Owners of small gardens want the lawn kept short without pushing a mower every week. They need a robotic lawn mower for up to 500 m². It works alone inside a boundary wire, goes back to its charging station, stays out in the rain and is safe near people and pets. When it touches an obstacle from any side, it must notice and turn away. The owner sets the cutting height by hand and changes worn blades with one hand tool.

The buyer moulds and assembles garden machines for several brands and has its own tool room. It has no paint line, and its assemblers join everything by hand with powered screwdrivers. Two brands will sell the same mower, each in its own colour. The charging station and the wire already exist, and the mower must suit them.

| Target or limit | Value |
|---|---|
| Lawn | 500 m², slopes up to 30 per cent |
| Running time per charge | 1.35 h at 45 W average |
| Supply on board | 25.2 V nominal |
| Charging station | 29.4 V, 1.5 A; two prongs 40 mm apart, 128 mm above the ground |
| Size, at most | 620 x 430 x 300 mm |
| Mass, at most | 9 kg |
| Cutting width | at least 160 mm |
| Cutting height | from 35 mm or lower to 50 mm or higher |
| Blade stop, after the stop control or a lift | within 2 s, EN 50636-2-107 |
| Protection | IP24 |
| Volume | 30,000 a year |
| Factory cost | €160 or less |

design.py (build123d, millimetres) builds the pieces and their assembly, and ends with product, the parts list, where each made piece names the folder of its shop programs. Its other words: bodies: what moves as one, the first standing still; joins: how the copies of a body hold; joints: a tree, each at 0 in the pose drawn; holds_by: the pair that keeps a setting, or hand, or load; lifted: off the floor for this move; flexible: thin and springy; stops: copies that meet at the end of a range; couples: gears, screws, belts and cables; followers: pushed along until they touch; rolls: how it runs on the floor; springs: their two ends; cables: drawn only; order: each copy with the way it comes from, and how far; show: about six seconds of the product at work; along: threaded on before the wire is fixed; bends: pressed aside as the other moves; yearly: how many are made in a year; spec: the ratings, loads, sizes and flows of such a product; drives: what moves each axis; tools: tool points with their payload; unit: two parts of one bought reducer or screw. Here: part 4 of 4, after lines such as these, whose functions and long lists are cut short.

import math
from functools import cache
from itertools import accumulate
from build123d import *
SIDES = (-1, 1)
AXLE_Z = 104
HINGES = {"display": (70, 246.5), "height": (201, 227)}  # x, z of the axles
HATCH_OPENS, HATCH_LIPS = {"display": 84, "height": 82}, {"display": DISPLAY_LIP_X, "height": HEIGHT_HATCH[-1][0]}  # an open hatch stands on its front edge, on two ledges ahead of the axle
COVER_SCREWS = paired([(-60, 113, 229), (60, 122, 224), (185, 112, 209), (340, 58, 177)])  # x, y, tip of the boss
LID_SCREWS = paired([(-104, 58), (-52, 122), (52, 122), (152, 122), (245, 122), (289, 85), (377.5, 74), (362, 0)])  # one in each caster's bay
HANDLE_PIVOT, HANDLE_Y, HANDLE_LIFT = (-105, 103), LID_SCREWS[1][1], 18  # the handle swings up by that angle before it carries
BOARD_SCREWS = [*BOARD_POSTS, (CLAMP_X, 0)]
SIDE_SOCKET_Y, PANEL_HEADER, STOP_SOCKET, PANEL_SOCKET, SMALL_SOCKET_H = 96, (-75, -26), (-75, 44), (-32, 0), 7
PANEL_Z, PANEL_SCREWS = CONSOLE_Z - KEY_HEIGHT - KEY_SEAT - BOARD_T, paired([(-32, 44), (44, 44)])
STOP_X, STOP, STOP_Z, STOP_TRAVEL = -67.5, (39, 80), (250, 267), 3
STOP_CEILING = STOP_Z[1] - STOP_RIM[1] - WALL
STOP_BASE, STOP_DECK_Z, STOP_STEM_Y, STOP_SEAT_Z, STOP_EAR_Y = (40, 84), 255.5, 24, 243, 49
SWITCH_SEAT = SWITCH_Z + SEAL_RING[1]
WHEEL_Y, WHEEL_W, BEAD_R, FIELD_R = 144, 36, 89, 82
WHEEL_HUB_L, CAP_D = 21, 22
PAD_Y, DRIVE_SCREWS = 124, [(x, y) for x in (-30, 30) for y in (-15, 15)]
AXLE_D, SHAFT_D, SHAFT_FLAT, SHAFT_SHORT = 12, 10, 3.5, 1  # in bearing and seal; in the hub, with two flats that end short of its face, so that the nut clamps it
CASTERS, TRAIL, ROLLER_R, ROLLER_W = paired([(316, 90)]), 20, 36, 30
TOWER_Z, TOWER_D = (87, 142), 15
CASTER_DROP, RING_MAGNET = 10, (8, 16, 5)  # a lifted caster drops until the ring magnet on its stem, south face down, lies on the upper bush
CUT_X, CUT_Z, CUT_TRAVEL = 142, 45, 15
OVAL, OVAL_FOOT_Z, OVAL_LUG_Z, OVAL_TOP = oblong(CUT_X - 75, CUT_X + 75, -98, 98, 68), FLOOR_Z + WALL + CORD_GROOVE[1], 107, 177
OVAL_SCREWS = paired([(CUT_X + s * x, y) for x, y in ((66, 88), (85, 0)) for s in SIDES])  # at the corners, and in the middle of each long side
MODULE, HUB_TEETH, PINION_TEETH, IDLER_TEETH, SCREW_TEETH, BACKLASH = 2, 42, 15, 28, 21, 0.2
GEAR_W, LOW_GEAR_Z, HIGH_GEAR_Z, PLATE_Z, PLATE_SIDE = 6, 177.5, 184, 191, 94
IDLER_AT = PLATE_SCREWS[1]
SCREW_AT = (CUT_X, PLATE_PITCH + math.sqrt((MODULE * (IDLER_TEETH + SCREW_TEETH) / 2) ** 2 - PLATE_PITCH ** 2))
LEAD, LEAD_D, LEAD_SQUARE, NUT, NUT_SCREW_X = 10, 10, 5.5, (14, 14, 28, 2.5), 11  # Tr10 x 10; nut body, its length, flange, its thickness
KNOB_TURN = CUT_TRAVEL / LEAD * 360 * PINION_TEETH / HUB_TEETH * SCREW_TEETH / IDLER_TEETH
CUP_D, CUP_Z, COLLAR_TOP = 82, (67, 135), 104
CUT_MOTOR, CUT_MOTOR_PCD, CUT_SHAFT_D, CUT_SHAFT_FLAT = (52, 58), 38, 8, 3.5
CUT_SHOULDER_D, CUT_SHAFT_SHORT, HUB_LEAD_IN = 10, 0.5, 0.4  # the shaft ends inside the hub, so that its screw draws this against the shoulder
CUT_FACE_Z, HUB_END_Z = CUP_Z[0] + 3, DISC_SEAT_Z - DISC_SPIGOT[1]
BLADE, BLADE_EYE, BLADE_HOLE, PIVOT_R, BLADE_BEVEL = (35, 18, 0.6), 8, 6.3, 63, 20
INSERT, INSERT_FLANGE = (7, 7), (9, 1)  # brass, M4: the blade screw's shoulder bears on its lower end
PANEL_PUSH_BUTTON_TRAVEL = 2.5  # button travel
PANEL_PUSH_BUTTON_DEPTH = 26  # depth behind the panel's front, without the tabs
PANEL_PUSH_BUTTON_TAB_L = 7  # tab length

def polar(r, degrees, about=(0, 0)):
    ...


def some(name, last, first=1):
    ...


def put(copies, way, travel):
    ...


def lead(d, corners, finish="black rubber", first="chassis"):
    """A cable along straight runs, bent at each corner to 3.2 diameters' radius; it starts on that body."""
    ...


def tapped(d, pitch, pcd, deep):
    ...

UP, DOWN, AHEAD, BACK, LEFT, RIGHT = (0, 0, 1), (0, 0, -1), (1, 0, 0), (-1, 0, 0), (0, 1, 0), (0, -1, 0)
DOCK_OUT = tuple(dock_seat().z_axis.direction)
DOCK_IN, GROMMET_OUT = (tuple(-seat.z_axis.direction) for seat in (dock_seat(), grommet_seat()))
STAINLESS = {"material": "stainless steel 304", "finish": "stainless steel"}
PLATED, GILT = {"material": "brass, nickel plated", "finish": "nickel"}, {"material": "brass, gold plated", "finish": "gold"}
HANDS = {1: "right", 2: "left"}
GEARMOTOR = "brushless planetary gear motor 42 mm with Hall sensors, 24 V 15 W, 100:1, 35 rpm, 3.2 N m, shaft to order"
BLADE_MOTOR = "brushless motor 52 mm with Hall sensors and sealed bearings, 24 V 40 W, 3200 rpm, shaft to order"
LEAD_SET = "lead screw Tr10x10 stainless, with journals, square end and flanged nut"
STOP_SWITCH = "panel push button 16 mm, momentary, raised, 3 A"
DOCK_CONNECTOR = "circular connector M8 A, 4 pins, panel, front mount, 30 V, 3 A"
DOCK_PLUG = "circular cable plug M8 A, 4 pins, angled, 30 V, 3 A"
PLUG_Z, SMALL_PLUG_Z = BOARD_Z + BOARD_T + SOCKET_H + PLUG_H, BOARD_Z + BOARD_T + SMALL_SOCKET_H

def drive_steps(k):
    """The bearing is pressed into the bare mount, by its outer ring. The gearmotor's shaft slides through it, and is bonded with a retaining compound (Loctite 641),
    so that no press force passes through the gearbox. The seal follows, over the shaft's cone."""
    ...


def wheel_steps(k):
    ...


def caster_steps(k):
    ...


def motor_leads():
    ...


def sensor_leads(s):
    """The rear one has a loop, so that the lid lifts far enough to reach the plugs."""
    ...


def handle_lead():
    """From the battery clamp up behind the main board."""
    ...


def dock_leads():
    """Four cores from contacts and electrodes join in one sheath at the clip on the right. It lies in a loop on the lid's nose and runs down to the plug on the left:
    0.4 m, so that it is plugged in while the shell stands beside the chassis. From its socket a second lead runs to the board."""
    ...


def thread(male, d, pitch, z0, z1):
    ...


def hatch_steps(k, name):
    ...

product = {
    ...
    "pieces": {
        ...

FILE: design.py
        "Gearmotor shaft": {"bought": GEARMOTOR, "material": "steel", "finish": "steel", "grams": 50, "threads": [
            thread(True, 6, 1, WHEEL_Y - PAD_Y + WHEEL_HUB_L - SHAFT_SHORT, WHEEL_Y - PAD_Y + WHEEL_HUB_L + 10.4)]},
        "Blade motor": {"bought": BLADE_MOTOR, "material": "steel", "finish": "zinc steel", "grams": 540, "threads": tapped(4, 0.7, CUT_MOTOR_PCD, 8)},
        "Blade motor shaft": {"bought": BLADE_MOTOR, "material": "steel", "finish": "steel", "grams": 26, "threads": [
            thread(False, 4, 0.7, HUB_END_Z + CUT_SHAFT_SHORT - CUT_FACE_Z, HUB_END_Z + CUT_SHAFT_SHORT - CUT_FACE_Z + 11)]},
        "Lead screw": {"bought": LEAD_SET, "material": "stainless steel 304", "finish": "stainless steel", "grams": 42},
        "Lead nut": {"bought": LEAD_SET, "material": "brass", "finish": "brass", "grams": 20},
        "Battery": {"bought": "lithium-ion pack 7S1P of 18650 cells, 25.2 V 3.0 Ah, with protection board and thermistor", "finish": "#2f6fc0 plastic", "grams": 390},
        "Boundary coil": {"bought": "radial ferrite inductor 12 x 24, 100 mH, with leads", "finish": "black plastic", "grams": 12},
        "Hall sensor": {"bought": "linear Hall sensor module 25 x 14, 3.3 V", "finish": "green plastic", "grams": 2},
        "Lift sensor": {"bought": "unipolar Hall switch module 25 x 14, 3.3 V, on at 3 mT, off at 2 mT, open drain", "finish": "green plastic", "grams": 2},
        "Caster magnet": {"bought": "neodymium ring magnet 16 x 8 x 5, N42, epoxy coated", "material": "neodymium", "finish": "black paint", "grams": 5.7},
        "Handle pin": {"bought": "half-length taper grooved pin ISO 8745 4 x 20, stainless", **STAINLESS, "grams": 1.9},
        "Blade insert": {"bought": "flanged knurled heat-set insert M4, 7 x 8, flange 9, brass", "material": "brass", "finish": "brass", "grams": 2, "threads": [
            thread(False, 4, 0.7, 0, INSERT[1] + INSERT_FLANGE[1])]},
        "Lead grommet": {"bought": "split cable grommet for a 23 mm hole and a 4.5 mm lead, 3 mm panel, EPDM", "material": "rubber EPDM", "finish": "black rubber", "grams": 3},
        "Display": {"bought": "graphic LCD module 128 x 64, SPI, 3.3 V, with backlight", "finish": "#8a9a8c plastic", "grams": 24},
        "Stop switch": {"bought": STOP_SWITCH, **STAINLESS, "grams": 13.7, "threads": [thread(True, 16, 1, 0, -15)]},
        "Stop plunger": {"bought": STOP_SWITCH, **STAINLESS, "grams": 2.3},
        "Switch nut": {"bought": STOP_SWITCH, "material": "nickel brass", "finish": "nickel", "grams": 2.4, "threads": [thread(False, 16, 1, -2, -5)]},
        "Dock socket": {"bought": DOCK_CONNECTOR, **PLATED, "grams": 5, "threads": [thread(True, 10, 0.75, -12, 0), thread(False, 8, 1, -4, 3)]},
        "Dock socket insert": {"bought": DOCK_CONNECTOR, "material": "pa66", "finish": "black plastic", "grams": 0.7},
        "Dock socket contacts": {"bought": DOCK_CONNECTOR, **GILT, "grams": 0.6},
        "Dock nut": {"bought": DOCK_CONNECTOR, **PLATED, "grams": 1, "threads": [thread(False, 10, 0.75, -4.5, -2)]},
        "Dock plug": {"bought": DOCK_PLUG, "material": "pa66", "finish": "black plastic", "grams": 3},
        "Dock plug ring": {"bought": DOCK_PLUG, **PLATED, "grams": 2.7, "threads": [thread(True, 8, 1, 0, 6.5)]},
        "Dock plug pins": {"bought": DOCK_PLUG, **GILT, "grams": 0.31},
        **{f"{name} ring": {"bought": f"flat sealing ring {size} x 1, nbr", "material": "rubber", "finish": "black rubber", "grams": 0.1} for name, size in (("Switch", "16 x 18"), ("Dock", "10 x 13"))},
        "Vent membrane": {"bought": "self-adhesive acoustic vent 16 mm, ePTFE fabric, IP67", "material": "fabric", "finish": "white plastic", "grams": 0.1},
        "Cable clip": {"bought": "nylon P-clip 5 mm, 10 wide, M4, black", "material": "PA6", "finish": "black plastic", "grams": 0.6, "flexible": True},
        **{f"{name} {kind}": {"bought": f"Mini-Fit Jr. {kind}, {ways} ways, 4.2 mm, 9 A", "material": "PA6", "finish": "white plastic", "grams": ways / 2}
           for name, ways in (("Motor", 8), ("Battery", 4)) for kind in ("socket", "plug")},
        "Rim gasket": {"bought": "silicone sealing cord 3 mm, joined to a ring", "material": "silicone", "finish": "black rubber", "grams": 12},
        "Housing gasket": {"bought": "silicone sealing cord 3 mm, joined to a short ring", "material": "silicone", "finish": "black rubber", "grams": 5},
        "Shaft seal": {"bought": "rotary shaft seal 12 x 21 x 7, type AS, nbr", "material": "rubber", "finish": "black rubber", "grams": 4.6},
        "Hub seal": {"bought": "rotary shaft seal 30 x 40 x 4, springless, nbr", "material": "rubber", "finish": "black rubber", "grams": 2},
        **{name: {"bought": "flanged plain bush 8 x 10 x 10, flange 15, plastic", "material": "acetal (POM)", "finish": "grey plastic", "grams": 0.6} for name in ("Upper bush", "Lower bush")},
        "Button washer": {"bought": "large or penny washer ISO7093 M3, 9 x 0.8, zinc steel", "material": "steel", "finish": "zinc steel", "grams": 0.4},
        "Hub washer": {"bought": "large or penny washer ISO7093 M4, 12 x 1, stainless", **STAINLESS, "grams": 0.8},
        "Mount seal": {"bought": "ORING 44x2"},
        "Screw seal": {"bought": "ORING 3x1"},
        "Journal seal": {"bought": "ORING 8x1.5"},
        **{name: {"bought": "MAGNET 8x3"} for name in ("Shell magnet", "Handle magnet")},
        "Guide rod": {"bought": "ISO2338 8x80", **STAINLESS},
        "Wheel washer": {"bought": "large or penny washer M6, 20 x 1.5, zinc steel", "material": "steel", "finish": "zinc steel", "grams": 3.3},
        "Wheel nut": {"bought": "ISO7040 M6"},
        # The machine screws of cutter and drives come with a locking patch, which is not drawn
        "Set screw": {"bought": "ISO4026 M4x10", **STAINLESS},
        "Gearmotor screw": {"bought": "pan head sealing screw M3x8, grooved for an O-ring", **STAINLESS, "grams": 0.8, "threads": [thread(True, 3, 0.5, 0, -8)]},
        "Blade motor screw": {"bought": "ISO7380 M4x8", **STAINLESS},
        **{name: {"bought": "ISO7380 M4x10", **STAINLESS} for name in ("Disc screw", "Hub screw")},
        **{name: {"bought": "BEARING 6801"} for name in ("Bearing outer ring", "Bearing inner ring")},
        **{name: {"bought": "DIN6799 7", **STAINLESS} for name in ("Stem clip", "Axle clip")},
        **{f"{name} screw": {"bought": "TAPPING 3.9x13"} for name in ("Lid", "Weight", "Bracket", "Clamp", "Mount", "Housing", "Plate", "Guard", "Cover", "Clip")},
        **{f"{name} screw": {"bought": "TAPPING 2.9x9.5"} for name in ("Board", "Nut", "Detent", "Knob", "Panel", "Base", "Button", "Frame", "Sensor", "Keeper", "Socket")},
        "Contact screw": {"bought": "TAPPING 2.9x9.5", **STAINLESS},
    },
    # The shell floats on its four rubber mounts, 10 mm back and 8 forward or sideways; it is listed with the chassis
    "bodies": {
        "chassis": ["Tub-1"],
        "handle": ["Handle-1", "Handle magnet-1"],
        **{f"{hand} wheel": [f"{name}-{k}" for name in ("Wheel", "Wheel hub", "Tyre", "Gearmotor shaft", "Bearing inner ring", "Wheel washer", "Wheel nut", "Wheel cap")] for k, hand in HANDS.items()},
        **{f"{hand} caster": [f"{name}-{k}" for name in ("Caster fork", "Caster stem", "Caster magnet", "Stem clip", "Caster axle", "Axle clip")] for k, hand in HANDS.items()},
        **{f"{hand} roller": [f"Caster wheel-{k}"] for k, hand in HANDS.items()},
        "knob": ["Hub gear-1", "Height knob-1", "Knob screw-1"],
        "idler": ["Idler gear-1"],
        "lead screw": ["Lead screw-1", "Screw gear-1"],
        "carrier": ["Motor carrier-1", "Lead nut-1", "Blade motor-1", "Blade guard-1", *some("Nut screw", 2), *some("Blade motor screw", 4), *some("Guard screw", 3)],
        "disc": ["Blade motor shaft-1", "Disc hub-1", "Set screw-1", "Hub washer-1", "Hub screw-1", "Blade disc-1", *some("Disc screw", 3), *some("Blade screw", 3), *some("Blade insert", 3)],
        **{f"blade {k}": [f"Blade-{k}"] for k in (1, 2, 3)},
        "display hatch": ["Display hatch-1", "Hinge keeper-1", "Hinge pad-1", *some("Keeper screw", 2)],
        "height hatch": ["Height hatch-1", "Hinge keeper-2", "Hinge pad-2", *some("Keeper screw", 4, 3)],
        "stop button": ["Stop button-1", *some("Button washer", 2), *some("Button screw", 2)],
        "plunger": ["Stop plunger-1"],
    },
    "joins": [
        *([f"{a}-{k}", f"{b}-{k}", how] for k in HANDS for a, b, how in (
            ("Tyre", "Wheel", "overmould"), ("Wheel cap", "Wheel", "press"), ("Bearing outer ring", "Motor mount", "press"), ("Shaft seal", "Motor mount", "press"),
            ("Bearing inner ring", "Gearmotor shaft", "glue"), ("Caster stem", "Caster fork", "press"), ("Caster axle", "Caster fork", "press"), ("Stem clip", "Caster stem", "snap"), ("Axle clip", "Caster axle", "snap"),
            ("Wheel hub", "Wheel", "press"), ("Caster magnet", "Caster stem", "glue"), ("Weight pad", "Nose weight", "glue"), ("Hinge pad", "Hinge keeper", "glue"))),
        *([f"{a}-{k}", b, "press"] for k in HANDS for a, b in (("Upper bush", "Tub-1"), ("Lower bush", "Tub-1"), ("Guide rod", "Tub-1"), ("Guide rod", "Height housing-1"), ("Rain electrode", "Shell-1"),
                                                                   ("Handle pin", "Tub-1"))),
        *([f"Blade insert-{k}", "Blade disc-1", "press"] for k in (1, 2, 3)), ["Handle magnet-1", "Handle-1", "glue"], ["Lead grommet-1", "Height housing-1", "snap"],
        *([f"Boundary coil-{k}", "Coil bracket-1", "glue"] for k in HANDS),
        *([f"{name}-{k}", "Shell-1", how] for k in range(1, 5) for name, how in (("Shell mount", "press"), ("Shell magnet", "glue"))),
        *([name, "Main board-1", "solder"] for name in (*some("Motor socket", 3), "Battery socket-1")),
        *([f"Motor plug-{k}", f"Motor socket-{k}", "snap"] for k in (1, 2, 3)), ["Battery plug-1", "Battery socket-1", "snap"],
        ["Vent membrane-1", "Lid-1", "glue"], ["Display-1", "Panel board-1", "solder"], ["Keypad-1", "Lid-1", "glue"],
        ["Battery pad-1", "Battery-1", "glue"], ["Hub seal-1", "Lid-1", "press"],
        ["Dock socket insert-1", "Dock socket-1", "glue"], ["Dock plug pins-1", "Dock plug-1", "glue"],  # moulded in or potted by their makers
    ],
    "joints": [
        *(joint for k, hand in HANDS.items() for joint in (
            {"name": f"{hand} wheel", "type": "hinge", "on": "chassis", "moves": f"{hand} wheel", "at": [0, SIDES[k - 1] * WHEEL_Y, AXLE_Z], "axis": LEFT},
            {"name": f"{hand} swivel", "type": "turn-slide", "on": "chassis", "moves": f"{hand} caster", "at": [*CASTERS[k - 1], TOWER_Z[0]], "axis": UP,
             "range": {"slide": [-CASTER_DROP, 0]}, "lifted": True},
            {"name": f"{hand} roller", "type": "hinge", "on": f"{hand} caster", "moves": f"{hand} roller", "at": [CASTERS[k - 1][0] - TRAIL, CASTERS[k - 1][1], ROLLER_R], "axis": LEFT})),
        {"name": "handle", "type": "hinge", "on": "chassis", "moves": "handle", "at": [HANDLE_PIVOT[0], 0, HANDLE_PIVOT[1]], "axis": LEFT, "range": [0, HANDLE_LIFT], "holds_by": "hand"},
        {"name": "knob", "type": "hinge", "on": "chassis", "moves": "knob", "at": [CUT_X, 0, PLATE_Z], "axis": UP, "range": [-KNOB_TURN, KNOB_TURN], "holds_by": ["Detent-1", "Hub gear-1"]},
        {"name": "idler", "type": "hinge", "on": "chassis", "moves": "idler", "at": [*IDLER_AT, HIGH_GEAR_Z], "axis": UP},
        {"name": "lead screw", "type": "hinge", "on": "chassis", "moves": "lead screw", "at": [*SCREW_AT, OVAL_TOP], "axis": UP},
        {"name": "cutting height", "type": "slide", "on": "chassis", "moves": "carrier", "at": [CUT_X, 0, CUP_Z[1]], "axis": UP, "range": [-CUT_TRAVEL, CUT_TRAVEL]},
        {"name": "disc", "type": "hinge", "on": "carrier", "moves": "disc", "at": [CUT_X, 0, CUP_Z[0]], "axis": UP},
        *({"name": f"blade {k + 1}", "type": "hinge", "on": "disc", "moves": f"blade {k + 1}", "at": [*polar(PIVOT_R, 120 * k, (CUT_X, 0)), CUT_Z], "axis": UP} for k in range(3)),
        *({"name": f"{which} hatch", "type": "hinge", "on": "chassis", "moves": f"{which} hatch", "at": [x, 0, z], "axis": LEFT, "range": [0, HATCH_OPENS[which]],
           "holds_by": [f"Hinge pad-{k}", "Shell-1"]} for k, (which, (x, z)) in enumerate(HINGES.items(), 1)),
        {"name": "stop button", "type": "slide", "on": "chassis", "moves": "stop button", "at": [STOP_X, 0, STOP_Z[0]], "axis": DOWN, "range": [0, STOP_TRAVEL]},
        {"name": "plunger", "type": "slide", "on": "chassis", "moves": "plunger", "at": [STOP_X, 0, SWITCH_SEAT], "axis": DOWN, "range": [0, PANEL_PUSH_BUTTON_TRAVEL]},
    ],
    "stops": [
        *({"joint": "handle", "at": at, "between": ["Handle-1", "Tub-1"]} for at in (0, HANDLE_LIFT)),
        *({"joint": f"{hand} swivel.slide", "at": at, "between": [f"{a}-{k}", f"{b}-{k}"]} for k, hand in HANDS.items()
          for at, a, b in ((0, "Caster fork", "Lower bush"), (-CASTER_DROP, "Caster magnet", "Upper bush"))),
        {"joint": "cutting height", "at": -CUT_TRAVEL, "between": ["Motor carrier-1", "Tub-1"]},
        {"joint": "cutting height", "at": CUT_TRAVEL, "between": ["Motor carrier-1", "Height housing-1"]},
        *({"joint": f"{which} hatch", "at": at, "between": [f"{which.capitalize()} hatch-1", "Shell-1"]} for which in HINGES for at in (0, HATCH_OPENS[which])),
        {"joint": "stop button", "at": 0, "between": ["Button washer-1", "Stop base-1"]},
        {"joint": "stop button", "at": STOP_TRAVEL, "between": ["Stop button-1", "Stop base-1"]},
    ],
    "couples": [
        {"follows": "idler", "drive": "knob", "ratio": -HUB_TEETH / PINION_TEETH, "between": ["Idler gear-1", "Hub gear-1"]},
        {"follows": "lead screw", "drive": "idler", "ratio": -IDLER_TEETH / SCREW_TEETH, "between": ["Screw gear-1", "Idler gear-1"]},
        {"follows": "cutting height", "drive": "lead screw", "ratio": -LEAD / 360, "between": ["Lead nut-1", "Lead screw-1"], "unit": True},
    ],
    "followers": [{"joint": "plunger", "between": ["Stop plunger-1", "Stop button-1"], "toward": -1}],
    "bends": [["Detent-1", "Hub gear-1"]],
    "springs": [{"copy": f"Stop spring-{k}", "from": ["chassis", [STOP_X, s * STOP_STEM_Y, STOP_SEAT_Z]], "to": ["stop button", [STOP_X, s * STOP_STEM_Y, STOP_CEILING]]}
                for k, s in enumerate(SIDES, 1)],
    "drives": [
        *({"joint": f"{hand} wheel", "by": [f"Gearmotor-{k}", f"Gearmotor shaft-{k}"], "rated": 3.2, "peak": 6, "speed": 210} for k, hand in HANDS.items()),
        {"joint": "disc", "by": ["Blade motor-1", "Blade motor shaft-1"], "rated": 0.11, "peak": 0.16, "speed": 19200},  # at 1.75 A, and at the driver's limit of 2.5 A
    ],
    "tools": [{"on": "Blade disc-1", "at": [CUT_X, 0, CUT_Z], "payload_kg": 0}],
    "rolls": {"along": AHEAD, "wheels": [*([f"{hand} wheel", f"Tyre-{k}"] for k, hand in HANDS.items()), *([f"{hand} roller", f"Caster wheel-{k}"] for k, hand in HANDS.items())]},
    # Rails: 25.2 V from the pack, with its own protection, through a 7.5 A fuse. From there the motor rail, 6 A at most, by a switch that only the safety latch closes;
    #   and, by the power key's switch, 5 V, 1 A, from the step-down converter and 3.3 V, 0.5 A, from its regulator. Switched off, the mower takes no current.
    #   29.4 V, limited to 1.5 A by the dock, through the charge contacts, the M8 plug, a diode and a switch to the pack; this is off unless the controller keeps pulsing it.
    # Left wheel, blade and right wheel motors with their Hall sensors: drivers U4, U5 and U6, by the three eight-core leads. Each has a shunt and limits at 2.5 A;
    #   the controller reads the shunts, and keeps their sum under 6 A.
    # Safety latch: set by the start key alone. The stop switch's break contact (two-core lead), the handle's sensor, or both casters' sensors (three-core leads) clear it
    #   without the controller. That cuts the motor rail and drops a relay, which shorts the blade motor through 1.5 ohm: the disc stands in under 2 s.
    # Keys, lamp and display: the sleeved harness to the panel header. Four Hall sensors under the shell's magnets and two boundary coils: analogue inputs, by the leads along the walls.
    # Rain electrodes: a protected analogue input, through the M8 plug beside the two charging cores. There are no fans or mechanical brakes.
    # The thin leads end in keyed JST plugs, in ring terminals at the contacts and in crimped sleeves at the electrodes; none of these is drawn
    "cables": [
        *motor_leads(), *sensor_leads(-1), *sensor_leads(1), handle_lead(),
        lead(5, [(*PANEL_SOCKET, PANEL_Z - SMALL_SOCKET_H), (*PANEL_SOCKET, 176), (-30, -58, 168), (PANEL_HEADER[0], -58, 176), (*PANEL_HEADER, 166), (*PANEL_HEADER, SMALL_PLUG_Z)], "grey rubber"),
        lead(2.5, [(STOP_X, 0, SWITCH_SEAT - PANEL_PUSH_BUTTON_DEPTH - PANEL_PUSH_BUTTON_TAB_L), (STOP_X, 0, 158), (-5, 35, 162), (*STOP_SOCKET, 156), (*STOP_SOCKET, SMALL_PLUG_Z)]),
        *dock_leads(),
    ],
    "order": [
        {"put": ["Tub-1"]},
        put(some("Upper bush", 2), UP, 15), put(some("Lower bush", 2), DOWN, 15),
        put("Dock ring-1", DOCK_OUT, 10), put(["Dock socket-1", "Dock socket insert-1", "Dock socket contacts-1"], DOCK_OUT, 25), put("Dock nut-1", DOCK_IN, 20),
        put(some("Guide rod", 2), UP, 60), put("Housing gasket-1", UP, 60),
        {"group": "cutter", "steps": [
            {"put": ["Motor carrier-1"]}, put(["Blade motor-1", "Blade motor shaft-1"], UP, 105), put(some("Blade motor screw", 4), DOWN, 25),
            put(["Lead screw-1", "Lead nut-1"], UP, 60), put(some("Nut screw", 2), UP, 50)]},
        put("@cutter", UP, 130),
        put("Height housing-1", UP, 95), put(some("Housing screw", len(OVAL_SCREWS)), UP, 30), put("Lead grommet-1", GROMMET_OUT, 12),
        put("Journal seal-1", UP, 15), put("Screw gear-1", UP, 20), put("Idler gear-1", UP, 20), put("Hub gear-1", UP, 15), put("Detent-1", UP, 10), put(some("Detent screw", 2), UP, 15),
        put("Hub plate-1", UP, 25), put(some("Plate screw", 4), UP, 20),
        *drive_steps(1), *drive_steps(2), *caster_steps(1), *caster_steps(2),
        put(some("Nose weight", 2), UP, 40), put(some("Weight screw", 4), UP, 50), put(some("Weight pad", 2), UP, 5),
        put("Coil bracket-1", UP, 35), put(some("Bracket screw", 2), UP, 30), put(some("Boundary coil", 2), UP, 30),
        put("Battery-1", UP, 90), put("Battery pad-1", UP, 70), put("Battery clamp-1", UP, 70), put(some("Clamp screw", 2), UP, 30),
        put("Lift sensor-3", UP, 55), put("Sensor screw-7", UP, 20),
        {"group": "main board", "steps": [{"put": ["Main board-1"]}, put([*some("Motor socket", 3), "Battery socket-1"], UP, 10)]},
        put("@main board", UP, 30), put(some("Board screw", len(BOARD_SCREWS)), UP, 20), put([*some("Motor plug", 3), "Battery plug-1"], UP, 15),
        {"group": "panel", "steps": [{"put": ["Panel board-1"]}, put("Display-1", UP, 10)]},
        {"group": "stop", "steps": [{"put": ["Stop base-1"]}, put(some("Stop spring", 2), UP, 20), put("Stop button-1", UP, 60), put(some("Button washer", 2), DOWN, 45),
                                    put(some("Button screw", 2), DOWN, 50)]},
        {"group": "lid", "steps": [
            {"put": ["Lid-1"]}, put("@panel", DOWN, 80), put(some("Panel screw", 4), DOWN, 20), put([*some("Hall sensor", 4), *some("Lift sensor", 2)], DOWN, 65),
            put(some("Sensor screw", 6), DOWN, 20),
            put("Keypad-1", UP, 15), put("Vent membrane-1", UP, 5), put("Switch ring-1", UP, 5), put(["Stop switch-1", "Stop plunger-1"], UP, 40), put("Switch nut-1", DOWN, 90),
            put("@stop", UP, 40), put(some("Base screw", 2), UP, 20), put(some("Shell mount", 4), UP, 20),
            put(some("Mount frame", 4), UP, 40), put(some("Frame screw", 16), UP, 20)]},
        put("Rim gasket-1", UP, 80), put("@lid", UP, 80), put(some("Lid screw", len(LID_SCREWS)), UP, 20), put("Hub seal-1", UP, 15), put("Height knob-1", UP, 20), put("Knob screw-1", UP, 35),
        {"group": "handle", "steps": [{"put": ["Handle-1"]}, put("Handle magnet-1", DOWN, 10)]}, put("@handle", DOWN, 60), put("Handle pin-1", RIGHT, 25), put("Handle pin-2", LEFT, 25),
        put("Disc hub-1", DOWN, 20), put("Hub washer-1", DOWN, 10), put("Hub screw-1", DOWN, 20), put("Set screw-1", AHEAD, 20),
        put("Blade guard-1", DOWN, 40), put(some("Guard screw", 3), DOWN, 30),
        {"group": "disc", "steps": [{"put": ["Blade disc-1"]}, put(some("Blade insert", 3), UP, 10), put(some("Blade", 3), DOWN, 10), put(some("Blade screw", 3), DOWN, 15)]},
        put("@disc", DOWN, 25), put(some("Disc screw", 3), DOWN, 20),
        *wheel_steps(1), *wheel_steps(2),
        {"group": "charge socket", "steps": [{"put": ["Charge socket-1"]}, put(some("Charge contact", 2), DOWN, 35), put(some("Contact screw", 2), DOWN, 20)]},
        {"group": "shell", "steps": [
            {"put": ["Shell-1"]}, put(some("Rain electrode", 2), UP, 25), put("@charge socket", DOWN, 110), put(some("Socket screw", 2), DOWN, 20),
            put(some("Shell magnet", 4), DOWN, 10), put("Cable clip-1", DOWN, 20), put("Clip screw-1", DOWN, 20),
            put("Top cover-1", UP, 180), put(some("Cover screw", len(COVER_SCREWS)), DOWN, 20), *hatch_steps(1, "Display hatch-1"), *hatch_steps(2, "Height hatch-1")]},
        put(["Dock plug-1", "Dock plug ring-1", "Dock plug pins-1"], DOCK_OUT, 12), put("@shell", UP, 240),
    ],
    "show": [
        {"move": {"height hatch": 75, "display hatch": 75}, "seconds": 0.8},
        {"move": {"knob": 120}, "seconds": 0.9},
        {"move": {"height hatch": 0, "display hatch": 0}, "seconds": 0.7},
        {"move": {"roll": 700, "disc": -3600}, "seconds": 2.4, "steady": True},
        {"move": {"roll": 550, "disc": -5040, "right swivel.turn": 180, "left swivel.turn": 180}, "seconds": 1},
        {"move": {"stop button": STOP_TRAVEL}, "seconds": 0.3},
    ],
    "spec": {"size": [558, 390, 267], "grams": 8000, "volts": 25.2, "watts": 45, "ip": 24, "run_hours": 1.35},
}
